We need a knee continuous passive motion machine, the kind that lies on the bed and slowly bends and straightens a resting leg after surgery. The customer is a rental firm. Its units go to hospitals and homes by van, get wiped with disinfectant and are back out within days. One driver carries it, so 13 kg at most, and with the cradle laid straight no more than 1.05 m long and 370 mm wide. Their technicians fix things with ordinary hand tools, and anything soft must come off for washing. We'd build 1,500 a year, and I want each one to cost us under 900 euros.

It has to take patients up to 135 kg. For them, count on 8.7 kg for shank and foot and 13.3 kg for the thigh. Thighs run from 340 to 450 mm and knee to sole from 400 to 510 mm, set without tools. The wards' protocols go from -5 to 115 degrees at the knee. Speed should be adjustable, with a top of at least 120 degrees a minute averaged over the full bend. The foot support should tilt at least 25 degrees each way and hold still when a patient pushes with 200 N, 130 mm above the ankle.

It runs on 100 to 240 V mains, 45 W at most, and must stand dripping water (IP21). If the power fails, the leg stays where it is. The patient needs a stop in the hand, and one broken wire must neither disable that stop nor start the machine. If the knee resists, the machine backs off instead of forcing it.

The designer's answer:

**1. What the heaviest leg asks of the drive**

The shank and foot weigh 85 N and the thigh 130 N. With the shank's centre of mass about 0.26 m from the knee, the shank alone puts 85 × 0.26 = 22 N·m on the knee. A motor at the knee would have to fit in the 48 mm between a rail's outside and the width limit, and its weight would ride on the cradle. I put the drive in the base and push the cradle up from there.

A carriage in the base pushes a strut that is rigid with the calf frame. Starting from straight, 3.6 mm of carriage travel raises the thigh's centre of mass by about 3.5 mm and the shank's by 3.6 mm. The leg alone therefore asks (130 × 3.5 + 85 × 3.6) / 3.6 = 210 N. With the cradle's weight, friction and the other leg settings I estimate 260 to 360 N, still to be tested.

**2. Making the thigh turn near the patient's hip**

A plain two-link cradle would swing the thigh about a hinge at mattress height, well below the real hip, and drag the leg along its slings. I keep a hinge there, 19 mm above the bed in a low housing, but let it carry only a cranked lower frame. Thigh rails and two crescent links of 136 mm close a four-bar on each side, which moves the thigh's centre of rotation up towards the hip. One drive still moves everything.

**3. Screw, worm and supply within 45 W**

- A plain trapezoidal screw locks by itself, but at about 35% efficiency 0.4 N·m through a 4 mm lead gives only 220 N.
- A 12 × 4 ball screw at 85% gives 2π × 0.4 × 0.85 / 0.004 = 530 N.
- A ball screw runs back under load, so the gearmotor has a self-locking 40:1 worm stage. That replaces a brake.
- At 150 rpm the carriage moves 10 mm/s. With the thigh set to 425 mm, the 492 mm stroke takes 49 s for 120 degrees, or 146 degrees a minute.
- The motor current is limited to 1.3 A, which caps the thrust at about 850 N. I size the load path for that.

**4. A beam that is also the track**

Over all thigh settings the carriage needs 572 mm. With its nut it is 80 mm long, and the buffers take 15 mm, so a 690 mm beam holds it with 23 mm to spare. A folded steel channel would need separate tracks and cable covers. A 6063-T6 extrusion of 104 × 52 mm brings roller tracks, screw ports and two closed cable channels in one section. EPDM lips close its 16 mm slot.

The strut hinge lies 52 mm above the screw, so 850 N tip the carriage with 44 N·m. Axles 54 mm apart turn that into 820 N on a pair of acetal rollers. The nut floats 0.8 mm each way on shoulder screws and takes thrust only.

The fin through the slot is 4 mm S355. The strut is a 16 × 2 tube of S355. With the knee nearly straight, and if its legs gave no help at the corners, 425 N on each lug, 99.5 mm from the rail, would give 42 N·m, or 154 MPa on 275 mm³. With the cradle blocked at 115 degrees, the push stands about square to the strut's legs, 0.23 m from the rails. That gives 425 × 0.23 = 98 N·m at each weld, or 355 MPa, the very yield of S355, so the strut needs a thicker or wider tube. The rollers are loaded harder there too, by an amount still to be worked out.

**5. Feeling a knee that resists**

Motor current is a poor measure of leg force because the worm's friction lies in between. The fixed bearings sit in a hub on two aluminium webs, 9 mm long, 2 mm thick and 30.5 mm high. At 850 N each bends by 425 × 9 / 2 = 1.9 N·m, or 94 MPa, enough for a strain gauge. The controller reverses when thrust leaves the leg's weight curve by 20 N·m at the knee.

The knee angle for a given carriage position shifts with the thigh setting, so a potentiometer reads the angle at the knee itself. A limit switch cuts flexion at 116.5 degrees, and pins in the hinges stop it at -8 and 118. The flexion stop is for handling; the switch keeps the drive off it.

**6. Fitting the leg by hand**

Inner tubes of 14 × 3 slide in 18 × 2 tubes reamed to 14.4 mm. Thigh settings run from 330 to 460 mm and calf settings from 380 to 530 mm. At the longest, 51 and 92 mm still overlap. Star knobs press on flats 1 mm deep, which leave 2 mm of wall. Set screws in second flats keep the slides captive.

Two knobs at 1,000 N each, with two faces at a friction of 0.15, hold 600 N. That covers the estimated 360 N. A cradle blocked at 850 N could slip to its stop, and the leg would sink with it. Each thigh slide therefore needs a spring-loaded pin in a row of holes; the length then goes in steps, and the strength of the drilled tube has to be worked out.

**7. Holding the foot**

The push gives 200 × 0.13 = 26 N·m at the ankle. Bare steel discs at a friction of 0.15 would hold 2 × 1,000 × 0.022 × 0.15 = 7 N·m. A 1 mm rubber lining at about 0.75 holds 33 N·m. The plate is 4 mm 5052 aluminium and tilts 30 degrees each way.

**8. Hips and knees under rental use**

The hip tube turns in a split acetal bearing with rubber feet right under it. A mattress gives way, so two folded flanges of the hip chassis carry the hinge's load back to the beam. In 2 mm sheet I estimate 320 MPa there at the drive's peak. That is only a tenth below the yield of S355, too close for a part that holds up a leg. That chassis is therefore 3 mm S355, which gives 320 × 2 / 3 = 213 MPa for about 0.2 kg more. The third millimetre lies in a recess of the tray floor, which keeps 1.5 mm there.

The slings pull the rails inward and tilt the knee pins, so the knees get greased bronze bushes. The lug, crescent and strut pivots run in moulded acetal bushes.

**9. Controls, wiring and stop**

The cost aim rules out a display: three dials (speed, extension and flexion), one lamp and a one-button hand switch do the job. The hand switch has a changeover contact on three cores. Either contact stops the motor without software, and only both together can restart it. The knee lead is coiled outside the near rail, enters the hip housing and runs through a beam channel to the board. Mains stays in the foot housing, with the earth on its steel chassis.

**How the pieces are made at 1,500 a year**

- Beam and lips: extruded and cut. One kilometre of beam a year pays for a die.
- Cradle: tubes sawn or bent, laser-cut lugs, TIG-welded in jigs. Slide bores and pivots are reamed and threads tapped after welding, then the frames are chromed.
- Knuckles and tube eyes: investment cast, 9,000 a year, with spigots that locate them in the tubes.
- Chassis: laser-cut and folded, with clinched nuts and studs.
- Housings: moulded flame-retardant ABS, with draft and a tongued seam. Formed sheet would need every screw boss glued in.
- Blocks and carriage: milled 6061.
- Slings, pad and strap: die-cut and sewn.
- Bought: gearmotor, ball screw, bearings, coupling, supply, inlet, sensors, switches, knobs and fasteners.

**Order of assembly**

1. Slide the lips and the carriage, with fin, nut and screw, into the beam. Fit the end blocks and bearings.
2. Add the foot chassis with motor, supply and board, then the hip chassis, hip tube and bearing cap.
3. Fit trays, inlet, leads, covers, overlay and dial knobs.
4. Slide on the lower tubes. Pin on the calf frame, thigh rails and crescents.
5. Set the limit cam at 116.5 degrees, then fit the knee sensor and its cover.
6. Add the foot plate and inner tubes, knobs and cloth.

For service, the dial knobs pull off and four screws from below free the foot cover. The hip cover has four too, and comes off once the cradle has been taken off the hip tube. The motor lifts out of an open slot once it has left the coupling.

**Check against the brief**

- 13 kg: not yet shown. I estimate about 12 kg, but the mains lead, the slide pins and the stronger strut have to be added to that.
- 1.05 m × 370 mm, cradle straight: met, 950 × 330 mm over knobs and sensor cover. In deep flexion the knee passes beyond the hip end.
- 135 kg patient: missed until the thigh slides have their pins and the strut its stronger tube, as a blocked cradle can push with 850 N and the knobs hold 600 N. The drive's 530 N against an estimated 360 N are still to be tested.
- Leg lengths, without tools: met. At short settings the hip or ankle sling must be gathered or left off.
- -5 to 115 degrees: not yet met for short thighs. The cradle covers the range at every thigh setting, with 572 mm of the 595 mm between buffers. At the shortest thigh the cradle's knee drifts from the leg's in deep flexion. The leg's angle then differs from the dial's, so the controller needs a correction for the thigh setting, by amounts still to be measured on short legs. Only 1.5 degrees lie between 115 and the limit switch, so a leg that lags the cradle by more stays short of 115. The limit cam and the knee stops must then move outward, with 10 mm of travel left before the buffers.
- 120 degrees a minute: met, 146 with a 425 mm thigh and at least 125 at any setting, as none needs more than 572 mm of travel.
- Foot tilt: met, 30 degrees. Holding 200 N: to be tested, as it depends on the rubber and on hand-tightened knobs.
- 100 to 240 V: met by the supply. 45 W: met, 1.3 A × 24 V / 0.85 = 37 W.
- IP21, wiping with disinfectant and rides in a van: to be tested. Dial collars, a pressed-in lens and tray drains serve the first, plated and coated metal the second.
- Leg held without power, stop with a broken wire, backing off: to be tested. With the shortest thigh and heaviest leg the reversal threshold is least exact, so its error there has to be worked out first.
- Hand tools: met for all that is screwed, with keys, screwdrivers, sockets and spanners; pressed bushes and glued lips are workshop jobs. Washing: met, the cloth opens by hook-and-loop tape.
- 900 euros: not costed; every piece has yet to be priced for 1,500 a year. One motor, plain controls, the extruded beam and laser-cut steel serve it.

The model that follows still lacks the slide pins, the stronger strut and the angle correction. I won't release it until all three are in, the angle correction has been measured and short thighs reach 115 degrees with it.

design.py (build123d, millimetres) builds the pieces and their assembly, and ends with product, the parts list, where each made piece names the folder of its shop programs. Its other words: bodies: what moves as one, the first standing still; joins: how the copies of a body hold; joints: a tree, each at 0 in the pose drawn; stops: copies that meet at the end of a range; loops: pins that close a linkage; couples: gears, screws, belts and cables; followers: pushed along until they touch; cables: drawn only; order: each copy with the way it comes from, and how far; show: about six seconds of the product at work; bends: pressed aside as the other moves; carries: the load of its use; yearly: how many are made in a year; spec: the ratings, loads, sizes and flows of such a product; drives: what moves each axis; tools: tool points with their payload; unit: two parts of one bought reducer or screw. Part 1 of 4:

FILE: design.py
"""Knee continuous passive motion machine: a ball screw in the base beam pushes a six-bar leg cradle.

x runs from the foot end to the hip end. The near side (-y) carries the panel and the knee sensor.
"""
import math
from functools import cache

from build123d import *


# ---------------------------------------------------------------- linkage
RAIL_Y = 128                            # half the distance between the rails
HIP = (926, 19)                         # hip hinge, x and z
HIP_ANGLE = 26.5                        # slope of the lower frame as drawn
HIP_STRAIGHT, HIP_BENT = 6.2, 68.9      # its slope with the knee at -5 and at 115 degrees
HINGE_Z = 86                            # height of the strut hinge on the carriage
LEG_RISE = 44                           # lower frame's legs above the hip hinge
CRANK_X, CRANK, CRANK_ANGLE = -333, 63, 52
CRESCENT_X, CRESCENT = -198, 136        # crescent's pivot on the lower tube, and its length
LUG = (-106, -18)                       # lower frame's pivot, from the knee
STRUT_FOOT, STRUT_ANGLE = (-444, -137), 32
THIGH = 183                             # knee to the crescent's upper pivot
ANKLE_X, FOOT_ANGLE = -427, 16
THIGH_TRAVEL = (-95, 35)                # thigh setting 330 to 460; over all of it, -5 to 115 degrees takes the strut hinge from x = 179 to 751
CALF_TRAVEL = (-123, 27)                # calf setting 380 to 530, knee to sole plate; at the longest of both the drive leaves 25 under the plate's heel
FOOT_TRAVEL = (-46, 14)                 # 30 degrees each way from square
KNEE_STOPS = (-8, 118)                  # knee angles at which the hinges end, whatever the thigh setting
KNEE_LIMIT = 116.5                      # a limit switch ends the drive's flexion here, before the stop

# ---------------------------------------------------------------- cradle
TUBE_D, TUBE_WALL = 18, 2
SLIDE_BORE, CALF_BORE, LOWER_BORE = 14.4, 198, 185      # the four outer tubes are reamed after welding, so deep from their mouths
INNER_D, INNER_WALL = 14, 3             # thick enough not to dent under a clamp stud
FLAT_DEPTH, STUD_D = 1, 6               # the clamp studs press on flats
STOP_SCREW, STOP_TIP = (4, 4), 5.6      # a set screw in each outer tube ends its slide: size, and its tip from the axis
STOP_DEPTH = 1.6                        # it runs over a second flat of the inner tube, between square ends
STRUT_D, STRUT_WALL, STRUT_BEND = 16, 2, 42     # the wall bears the drive's peak force with the cradle blocked
STRUT_LUG, STRUT_LUG_Y = 20, 27         # hinge pin to cross tube; inner faces of the lugs
HIP_LEG, HIP_CROSS_Y, HIP_BEND = 213, 60, 28
LOWER_MOUTH, LOWER_KNOB, LOWER_BEND = -127, -142, 36
LOWER_DRAIN = (-297, 3)                 # the plating baths leave the lower tubes by this hole: place, diameter
CALF_MOUTH, CALF_KNOB = -287, -264
THIGH_END = 198
INNER_TUBE, INNER_TAIL = 267, 8         # its length, and how far it passes the ankle
SHOULDER, SPIGOT_D, SPIGOT = 26, 14, 10 # knuckles and eyes plug into their tubes
SPIGOT_SEAT = 12                        # the tubes' ends are opened for them to the slides' size, so deep
KNUCKLE_D, KNUCKLE_T, KNUCKLE_GAP = 30, 10, 1
EYE_R, LUG_T, LINK_T, PLATE_T = 8.5, 8, 4, 3
BOSS_D, BOSS_H, BOSS_HOLE = 11, 11, 6.5     # a boss is a saddle on the tube's outside, so that its weld stays out of the bore; the hole under it
PIVOT_D, PIVOT_SEAT, PIVOT_THREAD, PIVOT_LENGTH = 8, 10, 6, 8
BUSH_FLANGE, BUSH_BODY, PIVOT_PLAY = 1, 4.2, 0.4    # the play to each side takes up the frames' widths
KNEE_PIN_D, KNEE_SEAT, KNEE_HEAD = 10, 13, (15, 2.4)
KNEE_PLAY = 0.06                        # off each knee pin, in a greased bronze bush that holds the knee square against the slings' pull
KNEE_MOUTH = 0.4                        # the bush's bore is chamfered for the radius under the pin's head
PIVOT_TIGHT, KNEE_TIGHT = 0.08, 0.03    # the acetal and the bronze bushes in their seats
DOWEL, DOWEL_R, DOWEL_HOLE, DOWEL_DEPTH = (5, 10), 10.8, 4.98, 6    # two stop pins in each thigh knuckle
KNEE_GROOVE = (5.4, 3.5)                # they run in grooves of the calf knuckle: width, depth
CRESCENT_ENDS, CRESCENT_ARCS = (14.5, 8.5), (110, 80)
DISC_D, CLAMP_R, CLAMP_ANGLE = 60, 22, 132  # ankle disc; the clamp bolt's place on the cheek
DISC_NOTCH = (15, 13)                   # behind the inner tube, for the calf rail's mouth at the shortest setting: start, width
FRICTION_T, ANKLE_PIVOT_D, ANKLE_SPIGOT, SPACER = 6, 12, 9, (12, 17, 6.5)
LINING_D, LINING_T, LINING_HOLES = 58, 1, (13, 7)   # rubber on chrome: 1000 N on each bolt hold 33 N m
KNOB_D, KNOB_H, KNOB_STUD = 30, 14, 16
SLEEVE_D, SLEEVE = 14, 51.4
CUT_PLAY = 0.3                          # a laser-cut hole over the turned piece that goes through it

# ---------------------------------------------------------------- foot plate, from the ankle
SOLE_X, SOLE_T, SOLE_BEND = -80, 4, 6
TOE, HEEL, SOLE_HALF, FLARE = 266, -2, 59, 125
FACET_Y, CHEEK_R = 85, 32
FACET_SPAN, CHEEK_SPAN = (-6, 72), (-21, 47)
TAPE, PAD_T, PAD_CORNER, BINDING = (20, 204, 76), 5, 34, 8
TAPE_T = 2
STRAP_SPAN, STRAP_CROWN, STRAP_R = (130, 202), -8, 50
STRAP_LAP, STRAP_TAPE = (20, 60), 50    # the strap laps its tongue from 20 before the middle to 60 degrees round the far side; the tape's width

# ---------------------------------------------------------------- slings: from, to, tube diameter, sag, slope
ANKLE_SLING = (-393, -302, INNER_D, 40, 30)
CALF_SLING = (-222, -131, TUBE_D, 60, 45)
THIGH_SLING = (52, 149, TUBE_D, 60, 45)
HIP_SLING = (-101, -3, INNER_D, -2.5, 3)
CLOTH_T, BINDING_T, FLAP = 4, 5, 25
FLAP_TAPE = 60                          # length of the hook-and-loop tape that shuts each flap
SLING_GRIP = 0.4                        # the padding is squeezed so much where a sling is pulled tight round a tube

# ---------------------------------------------------------------- beam and drive, the inside
BEAM_X = (136, 826)
BEAM_Y, BEAM_Z, BEAM_R, BEAM_WALL = 52, (7, 59), 18, 3
RIDGE_Y, ROOF_EDGE, SLOT_Y = 13, 38, 8
WEB_Y, LEDGE_Y = 35, 25
PORTS = [(s * y, z) for y, z in ((9, 13), (29, 44.5)) for s in (-1, 1)]
CHASSIS_BOLTS = [(x, s * 19) for x in (156, 246, 730, 800) for s in (-1, 1)]
SCREW_Z, SCREW_D, LEAD = 34, 12, 4
BEARING = (8, 22, 7)
BLOCK_T, BLOCK_Y, BLOCK_TOP, BLOCK_BORE = 17, 36, 51, 18
BLOCK_PIN, BLOCK_PIN_DEPTH, BLOCK_PINS = (3, 24), 8, [(s * 19, 10) for s in (-1, 1)]    # they set the screw's axis to the tracks
# The thrust block is a load cell: its hub, with the fixed bearings, hangs on two thin webs, which 850 N bend by 0.02 at 95 MPa
HUB_Y, HUB_FOOT, HUB_SLOT = 15.5, -13.5, 3  # the hub's half width, its underside from the axis, and the slot that frees it there
CELL_WEB, CELL_CORNER = (9, 2, 1), 4        # a web's length, thickness and root radius; the corners of the channels that leave it
GAUGE = (6.6, 12, 3)
RETAINER, RETAINER_SCREWS = (34, 29), [(sy * 12, sz * 9.5) for sy in (-1, 1) for sz in (-1, 1)]
BUFFER = (21, 14, 5)                    # one at the foot end and two at the hip end, met with the strut hinge at x = 166 and 761
CARRIAGE, CARRIAGE_LEAD = (72, 45, 30), 25  # length, width, height; its front face ahead of the hinge
FIN_T, FIN_BEND, FIN_FLANGE = 4, 8, 22
FIN_SEAT, FIN_SCREWS = (42, 10), [(6, 15.5), (35, 15.5)]    # a key reaches each screw past the sleeve
AXLES, AXLE_D, AXLE_HOLE, AXLE_DEPTH = (12, 66), 6, 5.98, 10
ROLLER_D, ROLLER_W, ROLLER_HUB, TRACK_PLAY = 28, 8, 12.1, 0.3
NUT_D, NUT_L, NUT_FLANGE, NUT_BOLT_Y = 22, 27, 8, 16
# The nut floats 0.8 each way on two shoulder screws, and rocks on them and on a land, so that it takes thrust only.
NUT_POCKET, NUT_HOLE, NUT_PLAY = (NUT_D + 2, NUT_L + 1), 6.6, 0.2
NUT_LAND, NUT_SHOULDER = (8, 1), (5, 10)    # height of the land and depth of its relief; the screws' shoulder
PORT_THREAD, FIN_THREAD, NUT_THREAD, PIN_THREAD, SIDE_THREAD, RETAINER_THREAD = 16, 11, 10, 9, 10, 9    # depths of blind threads
M5_CLEAR, MOUNT_HOLE, SHAFT_HOLE = 5.5, 8, 14
MOTOR_SLOT = 10                         # open at the top, so that the motor lifts out once it has left the coupling
SHEET_T, CLINCH_HOLE, STANDOFF_HOLE = 2, 5.4, 4.2    # holes for self-clinching nuts M4 and standoffs M3
UPSTAND_X, MOTOR_BOLTS = 77, [(y, SCREW_Z + dz) for y in (-30, 12) for dz in (-14, 14)]
MOUNT_FLANGE, COUPLING_X, COUPLING = 3, 84, (20, 25)
SET_SCREWS = (5, 20)
# Two flanges of the hip chassis, screwed to the bearing block, run on to the hinge's rear studs and take the cradle's thrust, weight and roll.
FLANGE_X, FLANGE_TOP, FLANGE_SCREW_Z = (827, 939), (40, 16), 32
FLANGE_BEND = 3                         # the inside radius of their bends
HIP_SHEET = 3                           # the hip chassis holds up the leg; 2 would bring its flanges within a tenth of yield
HIP_FLOOR = BEAM_Z[0] - HIP_SHEET       # its underside, in a recess of the tray's floor
FLANGE_DIP, FLANGE_GAP = 12, 1          # they dip under the hip tube: the dip's radius, and the gap to the tube
HINGE_Y, HINGE_STUDS = 28, [(sx * 13, sy * 18) for sx in (-1, 1) for sy in (-1, 1)]
TRAY_BOLTS = [(100, 108), (220, -110), (222, 56), (100, -50), (715, -62), (715, 62), (885, -22), (885, 22)]

# ---------------------------------------------------------------- housings
WALL, SEAM, TRAY_Z, FLOOR_Z, TOP_Z = 3, 26, 2.5, 5, 70
COVER_DRAFT, TRAY_DRAFT, TRAY_EDGE = 3, 1, 3
TONGUE, SKIN = 2.5, 0.8                 # the tray's tongue; how far under the outside the bosses end
FOOT_SIDE, FOOT_BACK, FOOT_FRONT = (72, 290, 452), (-413, 436), (669, 400)  # the walls are arcs: centre, radius
FOOT_TOP, FOOT_NOTCH = ([(-20, 63), (100, TOP_Z), (300, 52)], 2500, 7), (138, 275, 35, 40)
HIP_SIDE, HIP_FRONT, HIP_TIP = (650, 361, 500), (230, 450), 949
MIDDLE_X = sum(BEAM_X) / 2
HIP_TOP, HIP_NOTCH = ([(650, 60), (760, TOP_Z), (965, 27)], 1200, 12), (814, 672, 30, 46)
HUMP = (72, 76, 36, 9)                  # x, half length, radius, height
PANEL_Z, PANEL = 40, [(110, -62), (169, -60), (229, -170), (110, -170)]
DIALS, LAMP = [(126, -80), (126, -121), (166, -121)], (163, -80)
DIAL_HOLE, LAMP_HOLE, LENS_D = 8, 3, 4
COLLAR = (11, 3)                        # round each dial's shaft, under its knob, keeps spills out
DRAIN_D, DRAINS = 4, [(x, s * y) for x, y in ((66, 20), (244, 54), (693, 30), (885, 50)) for s in (-1, 1)]
LOBE, LOBE_TOP, LOBE_BLEND, SKIRT_Z, TUBE_WINDOW = (873, 96, 47), 21, 5, 8, 20
WELL_Z = 40                             # the screw wells meet the covers' bosses here
FOOT_WELLS = [(x, s * y) for x, y in ((42, 135), (250, 88)) for s in (-1, 1)]
HIP_WELLS = [(x, s * y) for x, y in ((700, 110), (860, 62)) for s in (-1, 1)]
FOOT_PLUG_Y, FOOT_LEAD_Y, HIP_PLUG_Y, HIP_LEAD_Y, PORT_D = 91, -69, 110, -82, 10
INLET_ANGLE, INLET = 11.5, (47, 27, 32)
FEET = [(x, s * y) for x, y in ((45, 105), (235, 75), (700, 85), (835, 75), (HIP[0], 24)) for s in (-1, 1)]   # the last pair carries the hip hinge

# ---------------------------------------------------------------- electrics
BOARD_AT, BOARD, BOARD_T = (84, -138, 21), (114, 80), 1.6
BOARD_HOLES = [(x, y) for x in (20, 109) for y in (5, 60)]
SOCKETS = {"power": (7, 67), "motor": (7, 48), "knee": (7, 28), "gauge": (7, 12), "hand": (104, 72)}    # no two are alike
SUPPLY_AT, SUPPLY, SUPPLY_HOLES = (168, 90), (109, 52, 33), [(-50, -21), (50, 21)]
EARTH_AT = (96, 50)

# ---------------------------------------------------------------- knee sensor, from the knee
POD, POD_H = (-2, -2, 55, 49, 20), 27.5     # centre, length, height, corner; depth
NOSE, NOSE_H = (-40, -3, 14), 14.5
POD_WALL = 2
POD_SCREWS = [(-40, -3, 12), (11, -12, 25)]     # x, y, length
POT_EARS = [(-12, -12), (12, 12)]
GLAND_AT, GLAND_ANGLE, GLAND_Z = (-33, -19), -103.3, 7.5
POT_Z, SENSOR_STUB = 10, 8              # the potentiometer stands on spacers over a cam, which sits on a stub of the near knee pin
CAM_Z, CAM_T, CAM_R, CAM_TIP, CAM_SCREW = 3.5, 6, (6.5, 13.5), 12, 135      # radii of hub and nose; angles of the nose's tip and to the set screw
LIMIT_R, LIMIT_ANGLE = 12, 155          # where the limit switch's plunger is when it trips
LIMIT_SWITCH, LIMIT_HOLES = (12.8, 6.5, 5.8), [(2 + s * 3.25, -5) for s in (-1, 1)]     # subminiature pattern; its holes from the plunger's foot
PLUNGER, PLUNGER_TRIP, PLUNGER_TRAVEL = 1.1, 0.5, 0.9   # how far it stands out, and is pressed to trip and at most


def sin(a):
    return math.sin(math.radians(a))


def cos(a):
    return math.cos(math.radians(a))


def tan(a):
    return math.tan(math.radians(a))


def polar(r, a, origin=(0, 0)):
    return origin[0] + r * cos(a), origin[1] + r * sin(a)


def turned(p, a, origin=(0, 0)):
    return origin[0] + p[0] * cos(a) - p[1] * sin(a), origin[1] + p[0] * sin(a) + p[1] * cos(a)


def heading(p, q):
    return math.degrees(math.atan2(q[1] - p[1], q[0] - p[0]))


def meet(p, r, q, s):
    """The point r from p and s from q that lies left of the line from p to q."""
    d = math.dist(p, q)
    return polar(r, heading(p, q) + math.degrees(math.acos((r * r + d * d - s * s) / (2 * r * d))), p)


EYE = polar(CRANK, 180 - CRANK_ANGLE, (CRANK_X, LEG_RISE))
STRUT_LEG = -STRUT_FOOT[1] / sin(STRUT_ANGLE) - STRUT_LUG   # cross tube to the rail's axis
BORE_R = TUBE_D / 2 - TUBE_WALL
DISC_Y = RAIL_Y - INNER_D / 2           # the ankle disc's outer face
CHEEK_Y = DISC_Y - LINK_T - LINING_T - FRICTION_T   # the cheek's outer face
CHEEK_SCREW_Y = CHEEK_Y - SOLE_T
NUT_SEAT = NUT_SHOULDER[1] - NUT_FLANGE - NUT_PLAY  # how far the shoulders are sunk in the carriage
ROLLER_Z = BEAM_Z[0] + BEAM_WALL + ROLLER_D / 2
BLOCK_X = BEAM_X[0] - BLOCK_T
MOTOR_X = UPSTAND_X - MOUNT_FLANGE
SUPPLY_STUDS = [(SUPPLY_AT[0] + x, SUPPLY_AT[1] + y) for x, y in SUPPLY_HOLES]
TRAY_PARTING = TRAY_Z + TRAY_EDGE + 0.5     # where the trays are widest


def linkage(hip_angle):
    """Carriage x, knee, calf angle, thigh angle and the crescent's two pivots at a slope of the lower frame."""
    eye, low = (turned(p, -hip_angle, HIP) for p in (EYE, (CRESCENT_X, LEG_RISE)))
    reach = math.dist(STRUT_FOOT, LUG)
    slope = math.degrees(math.asin((eye[1] - HINGE_Z) / reach))
    calf = slope - heading(STRUT_FOOT, LUG)
    knee = turned((-LUG[0], -LUG[1]), calf, eye)
    high = meet(knee, THIGH, low, CRESCENT)
    return eye[0] - reach * cos(slope), knee, calf, heading(knee, high), low, high


# ================================================================ helpers
@cache
def rod(d, z0, z1):
    return Solid.make_cylinder(d / 2, z1 - z0, Plane.XY.offset(z0))


def block(x0, x1, y0, y1, z0, z1):
    return Solid.make_box(x1 - x0, y1 - y0, z1 - z0, Plane((x0, y0, z0)))


def lathed(*profile):
    """A solid of revolution about z from (radius, z) corners."""
    with BuildPart() as part:
        with BuildSketch(Plane.XZ):
            with BuildLine():
                Polyline(*profile, close=True)
            make_face()
        revolve(axis=Axis.Z)
    return part.part


def drafted(sketch, z0, z1, neutral, angle):
    """A prism that has the sketch's size at the neutral height and narrows upward by the angle."""
    with BuildPart() as part:
        extrude(Pos(0, 0, z0) * sketch, z1 - z0, dir=(0, 0, 1))
        draft([f for f in part.faces() if abs(f.normal_at().Z) < 0.5], Plane.XY.offset(neutral), angle)
    return part.part


def tapped(d, pitch, depth):
    """A blind tapped hole down from z = 0, drilled three pitches deeper."""
    r, end = (d - pitch) / 2, -depth - 3 * pitch
    return lathed((0, 0), (d / 2, 0), (d / 2, -depth), (r, -depth), (r, end), (0, end - r / tan(59)))


def reamed(d, depth):
    """A blind hole down from z = 0 for a pin that goes in so far."""
    r, end = d / 2, -depth - 1
    return lathed((0, 0), (r, 0), (r, end), (0, end - r / tan(59)))


def bent_tube(corners, radius, d, wall):
    with BuildPart() as part:
        with BuildLine() as path:
            FilletPolyline(*corners, radius=radius)
        with BuildSketch(Plane(corners[0], z_dir=Vector(corners[1]) - Vector(corners[0]))):
            Circle(d / 2)
            Circle(d / 2 - wall, mode=Mode.SUBTRACT)
        sweep(path=path.line)
    return part.part


def lug_outline(r, *corners):
    """A round end of radius r at the origin, with tangents to the first and last of the corners (anticlockwise)."""
    first, last = (polar(r, heading((0, 0), p) + way * math.degrees(math.acos(r / math.hypot(*p))))
                   for p, way in ((corners[0], -1), (corners[-1], 1)))
    a, b = heading((0, 0), last), heading((0, 0), first)
    with BuildSketch() as sketch:
        with BuildLine():
            Polyline(first, *corners, last)
            ThreePointArc(last, polar(r, a + (b - a) % 360 / 2), first)
        make_face()
    return sketch.sketch


def band_outline(start, course, runs, t):
    """The section of a band t thick, left of a course of straights (length) and turns (angle, radius)."""
    point = start
    with BuildSketch() as sketch:
        with BuildLine():
            Line(start, polar(t, course + 90, start))
            for run in runs:
                if isinstance(run, tuple):
                    angle, radius = run
                    way = math.copysign(1, angle)
                    centre = polar(radius, course + 90 * way, point)
                    for r in (radius, radius - way * t):
                        ThreePointArc(*(polar(r, course - 90 * way + angle * k / 2, centre) for k in range(3)))
                    course += angle
                    point = polar(radius, course - 90 * way, centre)
                else:
                    end = polar(run, course, point)
                    Line(point, end)
                    Line(polar(t, course + 90, point), polar(t, course + 90, end))
                    point = end
            Line(point, polar(t, course + 90, point))
        make_face()
    return sketch.sketch


def band(height, runs, t, x0, x1, near=None):
    """A band from x0 to x1 whose course leaves the middle plane level at that height, alike to both sides unless the near one is given."""
    with BuildPart() as part:
        extrude(Plane.YZ.offset(x0) * band_outline((0, height), 0, near or runs, t), x1 - x0, dir=(1, 0, 0))
        mirror(about=Plane.XZ, mode=Mode.REPLACE)
        extrude(Plane.YZ.offset(x0) * band_outline((0, height), 0, runs, t), x1 - x0, dir=(1, 0, 0))
    return part.part


# ================================================================ beam and drive
def beam_outline(inset=0):
    """The beam's outside, in y and z."""
    slope = heading((RIDGE_Y, BEAM_Z[1]), (BEAM_Y, ROOF_EDGE))
    half = [(BEAM_Y - inset, BEAM_Z[0] + inset), (BEAM_Y - inset, ROOF_EDGE - inset * tan(45 + slope / 2)),
            (RIDGE_Y + inset * tan(slope / 2), BEAM_Z[1] - inset)]
    with BuildSketch() as sketch:
        Polygon(*half, *((-y, z) for y, z in reversed(half)), align=None)
        fillet([v for v in sketch.vertices() if abs(v.X) > WEB_Y], BEAM_R - inset)
    return sketch.sketch


def beam_section():
    """A slotted chamber with roller tracks and screw ports, and a closed cable channel on each side."""
    floor, ledge = BEAM_Z[0] + BEAM_WALL, ROLLER_Z + ROLLER_D / 2 + TRACK_PLAY
    with BuildSketch() as webs:
        Polygon((WEB_Y, 0), (WEB_Y + BEAM_WALL, 0), (WEB_Y + BEAM_WALL, 60), (LEDGE_Y, 60), (LEDGE_Y, ledge), (WEB_Y, ledge), align=None)
        Polygon((4.5, 0), (WEB_Y, 0), (WEB_Y, floor), (24, floor), (24, floor + 3), (4.5, floor + 3), align=None)
        with Locations(PORTS[1]):
            Circle(4.5)
        mirror(about=Plane.YZ)
        add(beam_outline(), mode=Mode.INTERSECT)
    with BuildSketch() as section:
        add(beam_outline())
        add(beam_outline(BEAM_WALL), mode=Mode.SUBTRACT)
        add(webs.sketch)
        fillet([v for v in section.vertices() if abs(abs(v.X) - WEB_Y - BEAM_WALL) < 0.01], 1)
        with Locations((0, BEAM_Z[1])):
            Rectangle(2 * SLOT_Y, 10, mode=Mode.SUBTRACT)
        for y, z in PORTS:
            with Locations(Location((y, z), 90 if z < SCREW_Z else 180 * (y > 0))):
                Circle(2.1, mode=Mode.SUBTRACT)
                Rectangle(5, 2.1, align=(Align.MIN, Align.CENTER), mode=Mode.SUBTRACT)
    return section.sketch


def make_beam():
    with BuildPart() as beam:
        extrude(Plane.YZ.offset(BEAM_X[0]) * beam_section(), BEAM_X[1] - BEAM_X[0], dir=(1, 0, 0))
        for x in BEAM_X:
            with Locations(Plane.YZ.offset(x)), Locations(*PORTS):
                Cylinder(2.5, 2 * PORT_THREAD, mode=Mode.SUBTRACT)
        with Locations(*((x, y, FLOOR_Z + 5) for x, y in CHASSIS_BOLTS)):
            Cylinder(2.5, 10, mode=Mode.SUBTRACT)
        with Locations(*(along(x, y, z, s) for x, s in zip(BEAM_X, (-1, 1)) for y, z in BLOCK_PINS)):
            add(reamed(BLOCK_PIN[0], BLOCK_PIN_DEPTH), mode=Mode.SUBTRACT)
    return beam.part


def lip_outline():
    """A channel that grips the slot's edge, with a blade that meets the other lip's in the middle; the fin parts them as it passes."""
    top, under = BEAM_Z[1], BEAM_Z[1] - BEAM_WALL
    return [(0, top + 1), (SLOT_Y - 2, top), (SLOT_Y - 2, under - 2), (SLOT_Y + 4, under - 2), (SLOT_Y + 4, under),
            (SLOT_Y, under), (SLOT_Y, top), (RIDGE_Y - 0.5, top), (RIDGE_Y - 0.5, top + 1.4), (RIDGE_Y - 2, top + 2), (0, top + 2)]


def make_slot_lip():
    with BuildPart() as lip:
        with BuildSketch(Plane.YZ):
            Polygon(*lip_outline(), align=None)
        extrude(amount=(BEAM_X[1] - BEAM_X[0]) / 2, both=True)
    return lip.part


def block_outline():
    """The bearing block's outline about the screw's axis."""
    low, high = BEAM_Z[0] - SCREW_Z, BLOCK_TOP - SCREW_Z
    with BuildSketch() as sketch:
        with Locations((0, (low + high) / 2)):
            RectangleRounded(2 * BLOCK_Y, high - low, 4)
    return sketch.sketch


@cache
def block_body():
    """What both blocks have: the bearing seat, and the holes for four screws and two pins."""
    with BuildPart() as part:
        extrude(block_outline(), BLOCK_T)
        with Locations((0, 0, BLOCK_T)):
            CounterBoreHole(BLOCK_BORE / 2, BEARING[1] / 2, 2 * BEARING[2])     # H7 for 708 and 608 bearings
            chamfer(part.edges(Select.LAST).filter_by(GeomType.CIRCLE).sort_by(Axis.Z)[-1], 0.5)
            with Locations(*((y, z - SCREW_Z) for y, z in PORTS)):
                Hole(M5_CLEAR / 2)
            with Locations(*((y, z - SCREW_Z) for y, z in BLOCK_PINS)):
                Hole(BLOCK_PIN[0] / 2)
    return part.part


def make_bearing_block():
    with BuildPart() as part:
        add(block_body())
        with Locations(*(along(s * BLOCK_Y, FLANGE_SCREW_Z - SCREW_Z, BLOCK_T / 2, s) for s in (-1, 1))):
            add(tapped(5, 0.8, SIDE_THREAD), mode=Mode.SUBTRACT)
    return part.part


WEB_MIDDLE, WEB_FACE = HUB_Y + CELL_WEB[0] / 2, (BLOCK_T + CELL_WEB[1]) / 2
CHANNEL_END = HUB_FOOT - HUB_SLOT - CELL_CORNER
HUB_SLOT_Y = HUB_Y + CELL_WEB[0]        # the centres of the slot's ends


def make_thrust_block():
    with BuildPart() as channels:
        with BuildSketch(Plane.XY.offset(WEB_FACE)):
            with Locations((-WEB_MIDDLE, CHANNEL_END), (WEB_MIDDLE, CHANNEL_END)):
                RectangleRounded(CELL_WEB[0], BLOCK_TOP, CELL_CORNER, align=(Align.CENTER, Align.MIN))
        extrude(amount=BLOCK_T)
        fillet(channels.edges().group_by(Axis.Z)[0], CELL_WEB[2])
        mirror(about=Plane.XY.offset(BLOCK_T / 2))
    with BuildPart() as part:
        add(block_body())
        add(channels.part, mode=Mode.SUBTRACT)
        with BuildSketch():
            with Locations((0, HUB_FOOT - HUB_SLOT / 2)):
                SlotCenterToCenter(2 * HUB_SLOT_Y, HUB_SLOT)
        extrude(amount=BLOCK_T, mode=Mode.SUBTRACT)
        with Locations(*((y, z, BLOCK_T) for y, z in RETAINER_SCREWS)):
            add(tapped(3, 0.5, RETAINER_THREAD), mode=Mode.SUBTRACT)
    return part.part


def make_bearing_retainer():
    with BuildPart() as part:
        with BuildSketch():
            RectangleRounded(*RETAINER, 4)
            Circle(BLOCK_BORE / 2, mode=Mode.SUBTRACT)
            with Locations(*RETAINER_SCREWS):
                Circle(1.7, mode=Mode.SUBTRACT)
        extrude(amount=PLATE_T)
    return part.part


def make_buffer():
    with BuildPart() as part:
        Cylinder(BUFFER[0] / 2, BUFFER[2], align=(Align.CENTER, Align.CENTER, Align.MIN))
        Hole(BUFFER[1] / 2)
    return part.part


def make_carriage():
    """Along the screw's axis from its front face."""
    length, width, height = CARRIAGE
    with BuildPart() as part:
        Box(length, width, height, align=(Align.MIN, Align.CENTER, Align.CENTER))
        add(block(0, FIN_SEAT[0], -width, width, FIN_SEAT[1], height), mode=Mode.SUBTRACT)
        with Locations(Plane.YZ.offset(length)):
            CounterBoreHole(SHAFT_HOLE / 2, NUT_POCKET[0] / 2, NUT_POCKET[1])
            chamfer(part.edges(Select.LAST).filter_by(GeomType.CIRCLE).sort_by(Axis.X)[-1], 0.5)
            with GridLocations(2 * NUT_BOLT_Y, 0, 2, 1):
                add(tapped(4, 0.7, NUT_SEAT + NUT_THREAD), mode=Mode.SUBTRACT)
                add(rod(NUT_SHOULDER[0] + 0.2, -NUT_SEAT, 0), mode=Mode.SUBTRACT)
            with GridLocations(0, NUT_LAND[0] + height, 1, 2):
                Box(2 * width, height, 2 * NUT_LAND[1], mode=Mode.SUBTRACT)
        with Locations(*((x, y, FIN_SEAT[1]) for x, y in FIN_SCREWS)):
            add(tapped(5, 0.8, FIN_THREAD), mode=Mode.SUBTRACT)
        with Locations(*(across(x, s * width / 2, ROLLER_Z - SCREW_Z, s) for x in AXLES for s in (-1, 1))):
            add(reamed(AXLE_HOLE, AXLE_DEPTH), mode=Mode.SUBTRACT)
    return part.part


def roller_profile():
    """Half section from the hub's inner end; the small outer boss rubs on the beam's web."""
    r, rim, bore = ROLLER_D / 2, ROLLER_HUB - 0.6, AXLE_D / 2 + 0.05
    return [(bore, 0), (6, 0), (6, rim - ROLLER_W), (r - 0.5, rim - ROLLER_W), (r, rim - ROLLER_W + 0.5), (r, rim - 0.5),
            (r - 0.5, rim), (6, rim), (6, ROLLER_HUB), (bore + 0.4, ROLLER_HUB), (bore, ROLLER_HUB - 0.4)]


def make_roller():
    with BuildPart() as part:
        add(lathed(*roller_profile()))
    return part.part


FIN_FOOT = SCREW_Z + FIN_SEAT[1] - HINGE_Z      # the underside of the fin's flange, from the hinge
FIN_ROOT = FIN_FOOT + FIN_T + FIN_BEND          # where its bend begins
FIN_SPAN = -CARRIAGE_LEAD, FIN_SEAT[0] - CARRIAGE_LEAD - 1


def fin_outline():
    """The upright part of the fin, above its bend."""
    slot = BEAM_Z[1] - HINGE_Z
    return lug_outline(10.5, (FIN_SPAN[0], slot), (FIN_SPAN[0], FIN_ROOT), (FIN_SPAN[1], FIN_ROOT), (FIN_SPAN[1], slot))


def make_fin():
    """About the hinge's axis."""
    with BuildPart() as part:
        with BuildSketch(Plane.XZ):
            add(fin_outline())
            Circle((SLEEVE_D + CUT_PLAY) / 2, mode=Mode.SUBTRACT)
        extrude(amount=FIN_T / 2, both=True)
        foot = band_outline((-FIN_T / 2, FIN_ROOT), -90, [(90, FIN_BEND + FIN_T), FIN_FLANGE - FIN_BEND - FIN_T / 2], FIN_T)
        extrude(Plane.YZ.offset(FIN_SPAN[0]) * foot, FIN_SPAN[1] - FIN_SPAN[0], dir=(1, 0, 0))
        with Locations(*((x - CARRIAGE_LEAD, y, FIN_FOOT) for x, y in FIN_SCREWS)):
            Cylinder(M5_CLEAR / 2, 10, mode=Mode.SUBTRACT)
    return part.part


def make_hinge_sleeve():
    with BuildPart() as part:
        Cylinder(SLEEVE_D / 2, SLEEVE)
        Hole(PIVOT_SEAT / 2)
        chamfer(part.edges().filter_by(GeomType.CIRCLE), 0.3)
    return part.part


def make_hinge_pin():
    with BuildPart() as part:
        Cylinder(PIVOT_D / 2, 2 * STRUT_LUG_Y)
        chamfer(part.edges().filter_by(GeomType.CIRCLE), 0.4)
        with Locations(Pos(0, 0, STRUT_LUG_Y), Pos(0, 0, -STRUT_LUG_Y) * Rot(180, 0, 0)):
            add(tapped(5, 0.8, PIN_THREAD), mode=Mode.SUBTRACT)
    return part.part


def chassis_holes(foot):
    """(x, y, diameter, clinched) of each hole in the floor of the foot or of the hip chassis."""
    holes = [(*p, M5_CLEAR, False) for p in CHASSIS_BOLTS] + [(*p, CLINCH_HOLE, True) for p in TRAY_BOLTS]
    holes += [(BOARD_AT[0] + x, BOARD_AT[1] + y, STANDOFF_HOLE, True) for x, y in BOARD_HOLES]
    holes += [(*p, 3, True) for p in SUPPLY_STUDS]
    holes += [(*EARTH_AT, 4, True)] + [(HIP[0] + x, y, 4, True) for x, y in HINGE_STUDS]
    return [h for h in holes if (h[0] < MIDDLE_X) == foot]


UPSTAND_Y, UPSTAND_TOP, UPSTAND_ROOT = (-39, 21), 57, UPSTAND_X + 2 * SHEET_T


def foot_chassis_outline():
    with BuildSketch() as sketch:
        Polygon((UPSTAND_ROOT, UPSTAND_Y[0]), (86, UPSTAND_Y[0]), (86, -140), (198, -140), (232, -118), (232, -42), (257, -42),
                (257, 42), (232, 42), (232, 122), (86, 122), (86, UPSTAND_Y[1]), (UPSTAND_ROOT, UPSTAND_Y[1]), align=None)
        fillet([v for v in sketch.vertices() if v.X > UPSTAND_ROOT + 1], 3)
    return sketch.sketch


def make_foot_chassis():
    with BuildPart() as part:
        with BuildSketch(Plane.XY.offset(FLOOR_Z)):
            add(foot_chassis_outline())
            for x, y, d, _ in chassis_holes(True):
                with Locations((x, y)):
                    Circle(d / 2, mode=Mode.SUBTRACT)
        extrude(amount=SHEET_T)
        upstand = band_outline((UPSTAND_ROOT, FLOOR_Z + SHEET_T), 180, [(-90, SHEET_T), UPSTAND_TOP - FLOOR_Z - 2 * SHEET_T], SHEET_T)
        extrude(Plane.XZ.offset(-UPSTAND_Y[0]) * upstand, UPSTAND_Y[1] - UPSTAND_Y[0], dir=(0, 1, 0))
        with BuildSketch(Plane.YZ.offset(UPSTAND_X)):
            with Locations(*MOTOR_BOLTS):
                Circle(MOUNT_HOLE / 2)
            with Locations((0, UPSTAND_TOP)):
                SlotCenterToCenter(2 * (UPSTAND_TOP - SCREW_Z), MOTOR_SLOT, rotation=90)
        extrude(amount=SHEET_T, mode=Mode.SUBTRACT)
    return part.part


FLANGE_ROOT = BLOCK_Y - FLANGE_BEND     # where the flanges' bends begin
FLANGE_SCREW_X = BEAM_X[1] + BLOCK_T / 2


def hip_chassis_outline():
    """A relief lies before each flange, and behind it the edge falls away to the tip."""
    relief_x, relief_y = FLANGE_X[0] - 2 * SHEET_T, FLANGE_ROOT - 1.5 * SHEET_T
    half = [(704, 72), (790, 72), (relief_x, 55), (relief_x, relief_y), (FLANGE_X[0], relief_y), (FLANGE_X[0], FLANGE_ROOT),
            (FLANGE_X[1], FLANGE_ROOT), (HIP[0] + 18, 25)]
    with BuildSketch() as sketch:
        Polygon(*((x, -y) for x, y in half), *reversed(half), align=None)
        fillet([v for v in sketch.vertices() if abs(v.Y) > BLOCK_Y or v.X > FLANGE_X[1] + 1], 5)
        fillet([v for v in sketch.vertices() if abs(abs(v.Y) - relief_y) < 0.01], 1.5)
    return sketch.sketch


def flange_outline():
    """A flange of the hip chassis above its bend, in x and z."""
    root = HIP_FLOOR + HIP_SHEET + FLANGE_BEND
    with BuildSketch() as sketch:
        Polygon((FLANGE_X[0], root), (FLANGE_X[1], root), (FLANGE_X[1], FLANGE_TOP[1]), (BEAM_X[1] + BLOCK_T, FLANGE_TOP[0]),
                (FLANGE_X[0], FLANGE_TOP[0]), align=None)
        with Locations((HIP[0], HIP[1] - INNER_D / 2 - FLANGE_GAP + FLANGE_DIP)):
            Circle(FLANGE_DIP, mode=Mode.SUBTRACT)
        fillet([v for v in sketch.vertices() if v.Y > root + 1 and v.X < HIP[0]], 4)
        fillet([v for v in sketch.vertices() if v.Y > root + 1 and v.X > HIP[0]], 1)
        with Locations((FLANGE_SCREW_X, FLANGE_SCREW_Z)):
            Circle(3, mode=Mode.SUBTRACT)
    return sketch.sketch


def make_hip_chassis():
    with BuildPart() as part:
        bend = band_outline((FLANGE_ROOT, HIP_FLOOR), 0, [(90, FLANGE_BEND + HIP_SHEET)], HIP_SHEET)
        extrude(Plane.YZ.offset(FLANGE_X[0]) * bend, FLANGE_X[1] - FLANGE_X[0], dir=(1, 0, 0))
        extrude(Plane.XZ.offset(-BLOCK_Y) * flange_outline(), HIP_SHEET, dir=(0, 1, 0))
        mirror(about=Plane.XZ)
        with BuildSketch(Plane.XY.offset(HIP_FLOOR)):
            add(hip_chassis_outline())
            for x, y, d, _ in chassis_holes(False):
                with Locations((x, y)):
                    Circle(d / 2, mode=Mode.SUBTRACT)
        extrude(amount=HIP_SHEET)
    return part.part


HINGE_BORE, HINGE_WALL, HINGE_X = INNER_D + 0.3, 3, 17.5
CAP_PAD, SOCKET_ROOM = 4.5, 11.6          # the nuts sit on pads, high enough for a socket to pass the bore
SEAT_H = HIP[1] - BEAM_Z[0]


def hinge_shell():
    """Half of the hip bearing above its split: a half round with two flanges."""
    with BuildPart() as part:
        with BuildSketch(Plane.XZ):
            Circle(HINGE_BORE / 2 + HINGE_WALL)
            Rectangle(2 * HINGE_X, 2 * HINGE_WALL)
            Rectangle(50, 50, align=(Align.CENTER, Align.MAX), mode=Mode.SUBTRACT)
        extrude(amount=HINGE_Y + 1, both=True)
        with BuildSketch(mode=Mode.PRIVATE) as plan:
            RectangleRounded(2 * HINGE_X - 0.4, 2 * HINGE_Y, 4)
        add(drafted(plan.sketch, 0, SEAT_H, 0, 0.6), mode=Mode.INTERSECT)
    return part.part


def hinge_bore():
    return Solid.make_cylinder(HINGE_BORE / 2, 100, Plane.XZ.offset(-50))


def make_hinge_cap():
    with BuildPart() as part:
        add(hinge_shell())
        with BuildSketch(mode=Mode.PRIVATE) as pads:
            SlotCenterToCenter(2 * HINGE_STUDS[-1][0], 8)
        with GridLocations(0, 2 * HINGE_STUDS[-1][1], 1, 2):
            add(drafted(pads.sketch, 1, CAP_PAD, CAP_PAD, 1))
        add(hinge_bore(), mode=Mode.SUBTRACT)
        with Locations(*HINGE_STUDS):
            r = SOCKET_ROOM / 2
            add(lathed((0, 0), (2.15, 0), (2.25, CAP_PAD), (r, CAP_PAD), (r + 0.2, SEAT_H), (0, SEAT_H)), mode=Mode.SUBTRACT)
    return part.part


def make_hinge_seat():
    """Drawn like the cap, and fitted upside down; it stands on four bosses and three ribs."""
    with BuildPart() as part:
        add(hinge_shell())
        with Locations(*HINGE_STUDS):
            Cone(4.1, 3.9, SEAT_H, align=(Align.CENTER, Align.CENTER, Align.MIN))
        with BuildSketch(mode=Mode.PRIVATE) as web:
            Rectangle(2 * HINGE_STUDS[-1][0], 2.4)
        with GridLocations(0, HINGE_STUDS[-1][1], 1, 3):
            add(drafted(web.sketch, 1, SEAT_H, 1, 1))
        add(hinge_bore(), mode=Mode.SUBTRACT)
        with Locations(*HINGE_STUDS):
            add(lathed((0, 0), (2.15, 0), (2.3, SEAT_H), (0, SEAT_H)), mode=Mode.SUBTRACT)
    return part.part


# ================================================================ housings
def side_arcs(x, y, r):
    """The lens between a housing's two curved sides."""
    with BuildSketch() as sketch:
        with Locations((x, -y)):
            Circle(r)
        with Locations((x, y)):
            Circle(r, mode=Mode.INTERSECT)
    return sketch.sketch


@cache
def foot_plan(inset):
    with BuildSketch() as sketch:
        add(side_arcs(*FOOT_SIDE[:2], FOOT_SIDE[2] - inset))
        with Locations((FOOT_FRONT[0], 0)):
            Circle(FOOT_FRONT[1] + inset, mode=Mode.SUBTRACT)
        with Locations(Location((FOOT_BACK[0], 0), 180)):
            Circle(FOOT_BACK[1] + inset, mode=Mode.SUBTRACT)
        fillet(sketch.vertices(), 16 - inset)
    return sketch.sketch


@cache
def hip_plan(inset):
    with BuildSketch() as sketch:
        add(side_arcs(*HIP_SIDE[:2], HIP_SIDE[2] - inset))
        with Locations((HIP_TIP - inset, 0)):
            Rectangle(400, 400, align=(Align.MAX, Align.CENTER), mode=Mode.INTERSECT)
        with Locations(Location((HIP_FRONT[0], 0), 180)):
            Circle(HIP_FRONT[1] + inset, mode=Mode.SUBTRACT)
        fillet(sketch.vertices().group_by(Axis.X)[0], 20 - inset)
        fillet(sketch.vertices().group_by(Axis.X)[-1], 45 - inset)
    return sketch.sketch


def crown(profile, radius, inset):
    """All that lies under a top which follows the profile along x and is crowned across."""
    half = 180
    with BuildPart() as part:
        for x, z in profile:
            with BuildSketch(Plane.YZ.offset(x)):
                with BuildLine():
                    edge = z - inset - half ** 2 / (2 * radius)
                    Spline((-half, edge), (0, z - inset), (half, edge))
                    Polyline((half, edge), (half, -60), (-half, -60), (-half, edge))
                make_face()
        loft()
    return part.part


def notch_plan(end, mouth, r, half, inset):
    way = math.copysign(1, mouth - end)
    with BuildSketch() as sketch:
        with BuildLine():
            x0, x1 = end - way * inset, mouth + way * 20
            Polyline((x0, r + inset), (x1, half + inset), (x1, -half - inset), (x0, -r - inset), close=True)
        make_face()
        fillet([v for v in sketch.vertices() if abs(v.X - x0) < 1], r - 2 + inset)
    return sketch.sketch


def cover_body(plan, top, notch, inset, z0):
    """A drafted, crowned body with rounded edges and a notch for the beam's slot; inset gives the room inside."""
    with BuildPart() as part:
        add(drafted(plan(inset), z0, TOP_Z + 5, SEAM, COVER_DRAFT))
        add(crown(*top[:2], inset), mode=Mode.INTERSECT)
        fillet(part.faces().sort_by(Axis.Z)[-1].edges(), top[2] - inset)
        add(drafted(notch_plan(*notch, inset), -5, TOP_Z + 10, TOP_Z, -COVER_DRAFT), mode=Mode.SUBTRACT)
        fillet([e for e in part.edges(Select.NEW) if e.center().Z > z0 + 1], 5 - inset)
    return part.part


def panel_plan(inset):
    with BuildSketch() as sketch:
        Polygon(*reversed(PANEL), align=None)
        if inset:
            offset(amount=inset, kind=Kind.INTERSECTION)
        fillet(sketch.vertices(), 4 + inset)
    return sketch.sketch


@cache
def foot_body(inset, z0):
    x, half, r, height = HUMP
    with BuildPart() as hump:
        with Locations(Plane.XZ), Locations((x, TOP_Z + height - r - 1)):
            Cylinder(r - inset, 2 * half + 40, rotation=(0, 0, -90))
        with BuildSketch(mode=Mode.PRIVATE) as plan:
            with Locations((x, 0)):
                Rectangle(3 * r, 2 * (half - inset))
        add(drafted(plan.sketch, TOP_Z - 10, TOP_Z + 15, TOP_Z, 25), mode=Mode.INTERSECT)
        if inset < WALL:
            fillet([e for e in hump.edges() if e.center().Z > TOP_Z - 5 and abs(e.center().Y) > 10], WALL - inset)
    with BuildPart() as part:
        add(cover_body(foot_plan, FOOT_TOP, FOOT_NOTCH, inset, z0))
        add(drafted(panel_plan(inset), PANEL_Z - inset, TOP_Z + 2, PANEL_Z, -14), mode=Mode.SUBTRACT)
        if inset < WALL:
            fillet([e for e in part.edges(Select.NEW) if e.center().Z > PANEL_Z + 0.5], 2.5 - inset)
        add(hump.part)
        if not inset:
            fillet([e for e in part.edges(Select.NEW) if e.center().Z > PANEL_Z], 4)
    return part.part


@cache
def hip_body(inset, z0):
    return cover_body(hip_plan, HIP_TOP, HIP_NOTCH, inset, z0)


@cache
def beam_room():
    """The beam and its lips, with room round them."""
    with BuildPart() as part:
        with BuildSketch(Plane.YZ.offset(BEAM_X[0] - 6)):
            add(beam_outline(-0.8))
            with Locations((0, BEAM_Z[1])):
                RectangleRounded(2 * RIDGE_Y + 2, 5.2, 1)
        extrude(amount=BEAM_X[1] - BEAM_X[0] + 9)
    return part.part


def on_wall(arc, y, toward):
    """The place on a hollow wall's seam at y, its z pointing out of the housing (toward +x or -x)."""
    x = arc[0] - toward * math.sqrt(arc[1] ** 2 - y ** 2)
    return Plane((x, y, SEAM), x_dir=(y, arc[0] - x, 0), z_dir=(arc[0] - x, -y, 0)).location


INLET_PLACE = Pos(*polar(FOOT_BACK[1], INLET_ANGLE, (FOOT_BACK[0], 0)), SEAM) * Rot(0, 0, INLET_ANGLE)
FOOT_PORTS = [on_wall(FOOT_FRONT, y, 1) for y in (-FOOT_PLUG_Y, FOOT_PLUG_Y, FOOT_LEAD_Y)]
HIP_PORTS = [on_wall(HIP_FRONT, y, -1) for y in (-HIP_PLUG_Y, HIP_PLUG_Y, HIP_LEAD_Y)]


def ports(places):
    """Holes for two blanking plugs and a strain relief, split by the seam."""
    return [place * rod(PORT_D, -8, 8) for place in places]


def tongue_gaps(places):
    return [Pos(0, 0, TONGUE) * place * block(-PORT_D / 2, PORT_D / 2, -TONGUE, TONGUE, -8, 8) for place in places]


def foot_openings():
    w, h = INLET[0] / 2 + 0.2, INLET[1] / 2 + 0.2
    with BuildPart() as window:
        with BuildSketch(Plane.YZ):
            Polygon((w, -h), (w + 0.4, 0), (w, h), (-w, h), (-w - 0.4, 0), (-w, -h), align=None)
        extrude(amount=7, both=True)
    return [beam_room(), INLET_PLACE * window.part, *ports(FOOT_PORTS)]


def hip_openings():
    with BuildPart() as window:
        with BuildSketch(Plane.XZ):
            with BuildLine():
                r = TUBE_WINDOW / 2
                ThreePointArc((HIP[0] - r, HIP[1] + 1), (HIP[0], HIP[1] + 1 + r), (HIP[0] + r, HIP[1] + 1))
                Polyline((HIP[0] + r, HIP[1] + 1), (HIP[0] + r + 0.5, 0), (HIP[0] - r - 0.5, 0), (HIP[0] - r, HIP[1] + 1))
            make_face()
        extrude(amount=70, both=True)
    return [beam_room(), window.part, *ports(HIP_PORTS)]


def rib(x, y, z0, z1, neutral, angle):
    """A rib from a boss at x, y outward to the side wall."""
    with BuildSketch() as sketch:
        with Locations((x, y + math.copysign(22.5, y))):
            Rectangle(1.8, 40)
    return drafted(sketch.sketch, z0, z1, neutral, angle)


def cover_bosses(body, wells):
    """A cover's screw bosses, each tied to the side wall by a rib; they end inside the cover's wall."""
    with BuildPart() as part:
        for x, y in wells:
            add(rib(x, y, WELL_Z + 3, TOP_Z, TOP_Z - 10, -0.6))
        with Locations(*wells):
            add(lathed((1.4, WELL_Z), (3.5, WELL_Z), (3.9, TOP_Z), (1.1, TOP_Z)))
    return [boss & body(SKIN, 0) for boss in part.solids()]


def rebate(plan):
    """Room for the tray's tongue."""
    return Solid.extrude((Pos(0, 0, SEAM - 1) * plan(1.35)).face(), (0, 0, TONGUE + 1.3))


def make_foot_cover():
    with BuildPart() as cover:
        add(foot_body(0, SEAM))
        add(foot_body(WALL, 0), mode=Mode.SUBTRACT)
        add(rebate(foot_plan), mode=Mode.SUBTRACT)
        add(cover_bosses(foot_body, FOOT_WELLS))
        add(foot_openings(), mode=Mode.SUBTRACT)
        with Locations(*DIALS):
            r, bore, top = COLLAR[0] / 2, DIAL_HOLE / 2, PANEL_Z + COLLAR[1]
            add(lathed((0, PANEL_Z), (r, PANEL_Z), (r - 0.1, top), (0, top)))
            add(lathed((0, PANEL_Z - 4), (bore, PANEL_Z - 4), (bore, PANEL_Z - SKIN), (bore + 0.1, top), (0, top)), mode=Mode.SUBTRACT)
        with Locations(LAMP):
            add(rod(LAMP_HOLE, PANEL_Z - 4, PANEL_Z + 1), mode=Mode.SUBTRACT)
    return cover.part


def make_hip_cover():
    """Behind the hip tube its rim drops to a skirt."""
    with BuildPart() as cover:
        add(hip_body(0, SKIRT_Z))
        add(hip_body(WALL, 0), mode=Mode.SUBTRACT)
        add(block(0, HIP[0], -200, 200, 0, SEAM), mode=Mode.SUBTRACT)
        add(rebate(hip_joint_plan), mode=Mode.SUBTRACT)
        add(cover_bosses(hip_body, HIP_WELLS))
        add(hip_openings(), mode=Mode.SUBTRACT)
    return cover.part


def hip_joint_plan(inset):
    """The tongue and its rebate stop at the hip tube."""
    return hip_plan(inset) & Pos(HIP[0] - 200, 0) * Face.make_rect(400, 400)


def tray_body(plan):
    with BuildPart() as part:
        add(drafted(plan(0), TRAY_Z, SEAM, SEAM, TRAY_DRAFT))
        fillet(part.faces().sort_by(Axis.Z)[0].edges(), TRAY_EDGE)
        extrude(Pos(0, 0, SEAM) * plan(1.55), TONGUE, dir=(0, 0, 1))
    return part.part


def well_bore(grow=0):
    return lathed((0, 0), (5 + grow, 0), (4.2 + grow, WELL_Z - 2.5 + grow), (0, WELL_Z - 2.5 + grow))

def tray_cuts(plan, wells, foot):
    """The inside of a tray, less the ribs of its screw wells, and the holes in its floor."""
    with BuildPart() as room:
        add(drafted(plan(2.75), FLOOR_Z, SEAM + 5, SEAM, -TRAY_DRAFT))
        chamfer(room.faces().sort_by(Axis.Z)[0].edges(), 1)
        for x, y in wells:
            add(rib(x, y, 0, SEAM - 6, FLOOR_Z, 0.6), mode=Mode.SUBTRACT)
    with BuildPart() as holes:
        with Locations(*wells):
            add(well_bore())
            add(rod(4, 0, WELL_Z + 1))
        for places, d in ((CHASSIS_BOLTS, 11), (TRAY_BOLTS, 4.5), (DRAINS, DRAIN_D)):
            with Locations(*(p for p in places if (p[0] < MIDDLE_X) == foot)):
                add(rod(d, 0, FLOOR_Z + 1))
    return room.part, holes.part


def well():
    return lathed((0, FLOOR_Z - 1), (7.3, FLOOR_Z - 1), (6.6, WELL_Z), (0, WELL_Z))


def make_foot_tray():
    room, holes = tray_cuts(foot_plan, FOOT_WELLS, True)
    with BuildPart() as tray:
        add(tray_body(foot_plan))
        add(room, mode=Mode.SUBTRACT)
        with Locations(*FOOT_WELLS):
            add(well())
        add([holes, *foot_openings(), *tongue_gaps(FOOT_PORTS)], mode=Mode.SUBTRACT)
    return tray.part


def lobes(inset, z0):
    """The two domed outriggers of the hip tray."""
    x, y, r = LOBE
    with BuildPart() as dome:
        with BuildSketch(Plane.XZ) as half:
            with BuildLine():
                rim = (r - 1 - inset, 13 - inset)
                foot = [(r - inset, z0)] if inset else [(r - 0.3, z0), (r, TRAY_PARTING)]
                Polyline((0, LOBE_TOP - inset), (0, z0), *foot, rim)
                TangentArc((0, LOBE_TOP - inset), rim, tangent=(1, 0))
            make_face()
            fillet(half.vertices().filter_by(lambda v: v.X > 1 and v.Y > 8), 9 - inset)
        revolve(axis=Axis.Z)
    return [Pos(x, s * y) * Rot(0, 0, -s * 90) * dome.part for s in (-1, 1)]


def lobe_rooms(inset):
    """The lobes are hollow from below."""
    wall = drafted(hip_plan(WALL - inset - 0.6), -1, SEAM, TRAY_Z, -TRAY_DRAFT)
    return [lobe - wall for lobe in lobes(inset, 0)]


def hip_tray_body():
    """Above the parting, the lobes are blended into the wall."""
    body, domes, upper = tray_body(hip_plan), lobes(0, TRAY_Z), block(0, 1000, -200, 200, TRAY_PARTING, TOP_Z)
    with BuildPart() as part:
        add(body & upper)
        add([dome & upper for dome in domes])
        fillet([e for e in part.edges(Select.NEW) if e.center().Z > TRAY_PARTING + 0.1], LOBE_BLEND)
        add(body + domes - upper)
    return part.part


def chassis_recess():
    """Where the hip tray's floor makes room for the hip chassis and the foot of its flanges' bends."""
    half = [(703.5, 72.5), (790.5, 72.5), (823.5, 55.5), (823.5, 37), (939.5, 37), (944.5, 26)]
    with BuildSketch() as sketch:
        Polygon(*((x, -y) for x, y in half), *reversed(half), align=None)
    return Solid.extrude((Pos(0, 0, HIP_FLOOR) * sketch.sketch).face(), (0, 0, FLOOR_Z + 1 - HIP_FLOOR))


def make_hip_tray():
    room, holes = tray_cuts(hip_plan, HIP_WELLS, False)
    with BuildPart() as tray:
        add(hip_tray_body())
        add([room, chassis_recess(), *lobe_rooms(WALL)], mode=Mode.SUBTRACT)
        with Locations(*HIP_WELLS):
            add(well())
        with BuildSketch(Plane.XZ):     # the wall steps down under the hip tube and the cover's skirt
            step = HIP[0] - TUBE_WINDOW / 2
            Polygon((step, SKIRT_Z), (1000, SKIRT_Z), (1000, TOP_Z), (step - 1.5, TOP_Z), align=None)
        extrude(amount=66, both=True, mode=Mode.SUBTRACT)
        add([holes, beam_room(), *ports(HIP_PORTS), *tongue_gaps(HIP_PORTS)], mode=Mode.SUBTRACT)
    return tray.part


OVERLAY_T, TICK = 1, (9.5, 12.5)
OVERLAY_HOLES = COLLAR[0] + 0.6, LENS_D + 0.4


def overlay_outline():
    with BuildSketch() as sketch:
        add(panel_plan(-1))
        add(foot_plan(4.5), mode=Mode.INTERSECT)
        fillet(sketch.vertices().sort_by(Axis.Y)[:2], 3)
    return sketch.sketch


def dial_ticks():
    """(dial, angle) of each tick: speeds 1 to 5, and every ten degrees from -5 to 115."""
    return [(dial, -135 + 270 * k / (count - 1)) for dial, count in zip(DIALS, (5, 13, 13)) for k in range(count)]


def make_overlay():
    with BuildPart() as part:
        with BuildSketch():
            add(overlay_outline())
            with Locations(*DIALS):
                Circle(OVERLAY_HOLES[0] / 2, mode=Mode.SUBTRACT)
            with Locations(LAMP):
                Circle(OVERLAY_HOLES[1] / 2, mode=Mode.SUBTRACT)
        extrude(amount=OVERLAY_T)
        with BuildSketch(Plane.XY.offset(OVERLAY_T)):
            with Locations(*(Location(polar(sum(TICK) / 2, a, dial), a) for dial, a in dial_ticks())):
                Rectangle(TICK[1] - TICK[0], 0.4)
        extrude(amount=-0.3, mode=Mode.SUBTRACT)
    return part.part


def make_control_board():
    with BuildPart() as part:
        with BuildSketch():
            Rectangle(*BOARD, align=Align.MIN)
            with Locations(*BOARD_HOLES):
                Circle(1.6, mode=Mode.SUBTRACT)
            with Locations(SOCKETS["power"]), GridLocations(0, 3.96, 1, 2):      # JST VH pins
                Circle(0.85, mode=Mode.SUBTRACT)
            with Locations(*((x - BOARD_AT[0] + 0.5, y - BOARD_AT[1]) for x, y in DIALS)), GridLocations(0, 8.8, 1, 2):     # the dials' lugs
                SlotOverall(2.1, 1.8, mode=Mode.SUBTRACT)
        extrude(amount=BOARD_T)
    return part.part


# ================================================================ cradle
def slide_spans(knob, travel):
    """The ends of the clamp flat and of the stop flat on an inner tube, with the knob's stud and the stop screw at that place."""
    return [(knob - travel[1] - more, knob - travel[0] + more) for more in (STUD_D / 2 + 1, STOP_SCREW[0] / 2)]


HIP_FLAT, HIP_STOPS = slide_spans(LOWER_KNOB, THIGH_TRAVEL)
CALF_FLAT, CALF_STOPS = slide_spans(CALF_KNOB - ANKLE_X, [-t for t in reversed(CALF_TRAVEL)])
HINGE_PIN_Y = HINGE_Y + 2.2


def hip_tube_corners():
    half = [(0, HIP_CROSS_Y, 0), (0, RAIL_Y, LEG_RISE), (-HIP_LEG, RAIL_Y, LEG_RISE)]
    return [(x, -y, z) for x, y, z in reversed(half)] + half


def make_hip_tube():
    """About the hip hinge, its legs toward -x."""
    with BuildPart() as part:
        add(bent_tube(hip_tube_corners(), HIP_BEND, INNER_D, INNER_WALL))
        for s in (-1, 1):
            with Locations((sum(HIP_FLAT) / 2, s * (RAIL_Y + INNER_D / 2), LEG_RISE)):
                Box(HIP_FLAT[1] - HIP_FLAT[0], 2 * FLAT_DEPTH, INNER_D, mode=Mode.SUBTRACT)
            with Locations((sum(HIP_STOPS) / 2, s * RAIL_Y, LEG_RISE - INNER_D / 2)):
                Box(HIP_STOPS[1] - HIP_STOPS[0], INNER_D, 2 * STOP_DEPTH, mode=Mode.SUBTRACT)
            with Locations((0, s * HINGE_PIN_Y, 0)):
                Cylinder(2, 2 * INNER_D, mode=Mode.SUBTRACT)
    return part.part


def lower_tube_corners():
    x, z = polar(CRANK - SHOULDER, 180 - CRANK_ANGLE, (CRANK_X, 0))
    return [(LOWER_MOUTH, 0, 0), (CRANK_X, 0, 0), (x, 0, z)]


def slide_bore(depth):
    """Down from an outer tube's mouth at z = 0, with a lead-in."""
    r = SLIDE_BORE / 2
    return lathed((0, 0), (r + 0.5, 0), (r, -0.5), (r, -depth), (0, -depth - r / tan(59)))


def lower_tube(side):
    with BuildPart() as part:
        add(bent_tube(lower_tube_corners(), LOWER_BEND, TUBE_D, TUBE_WALL))
        with Locations(along(LOWER_MOUTH, 0, 0, 1)):
            add(slide_bore(LOWER_BORE), mode=Mode.SUBTRACT)
        with Locations(Pos(lower_tube_corners()[-1]) * Rot(0, CRANK_ANGLE - 90, 0)):
            add(rod(SLIDE_BORE, -SPIGOT_SEAT, 1), mode=Mode.SUBTRACT)
        with Locations(across(LOWER_KNOB, 0, 0, side), across(CRESCENT_X, 0, 0, side)):
            add(rod(BOSS_HOLE, 0, TUBE_D), mode=Mode.SUBTRACT)
        with Locations(across(LOWER_DRAIN[0], 0, 0, side)):
            add(rod(LOWER_DRAIN[1], 0, TUBE_D), mode=Mode.SUBTRACT)
        with Locations((LOWER_KNOB, 0, 0)):
            add(rod(STOP_SCREW[0], -TUBE_D, 0), mode=Mode.SUBTRACT)
    return part.part


def make_near_lower_tube():
    return lower_tube(-1)


def make_far_lower_tube():
    with BuildPart() as part:
        mirror(lower_tube(-1), about=Plane.XZ)
    return part.part


def rail(length, boss, seat):
    """A tube from the knuckle's shoulder to length, opened so deep from that end, with a hole toward +z under a boss."""
    with BuildPart() as part:
        with BuildSketch(Plane.YZ.offset(SHOULDER)):
            Circle(TUBE_D / 2)
            Circle(BORE_R, mode=Mode.SUBTRACT)
        extrude(amount=length - SHOULDER)
        with Locations(along(SHOULDER, 0, 0, 1)):
            add(rod(SLIDE_BORE, 0, seat), mode=Mode.SUBTRACT)
        with Locations((boss, 0, 0)):
            add(rod(BOSS_HOLE, 0, TUBE_D), mode=Mode.SUBTRACT)
    return part.part


CALF_SEAT = -CALF_MOUTH - SHOULDER - CALF_BORE + 2      # from the knee's end, to meet the reamed length
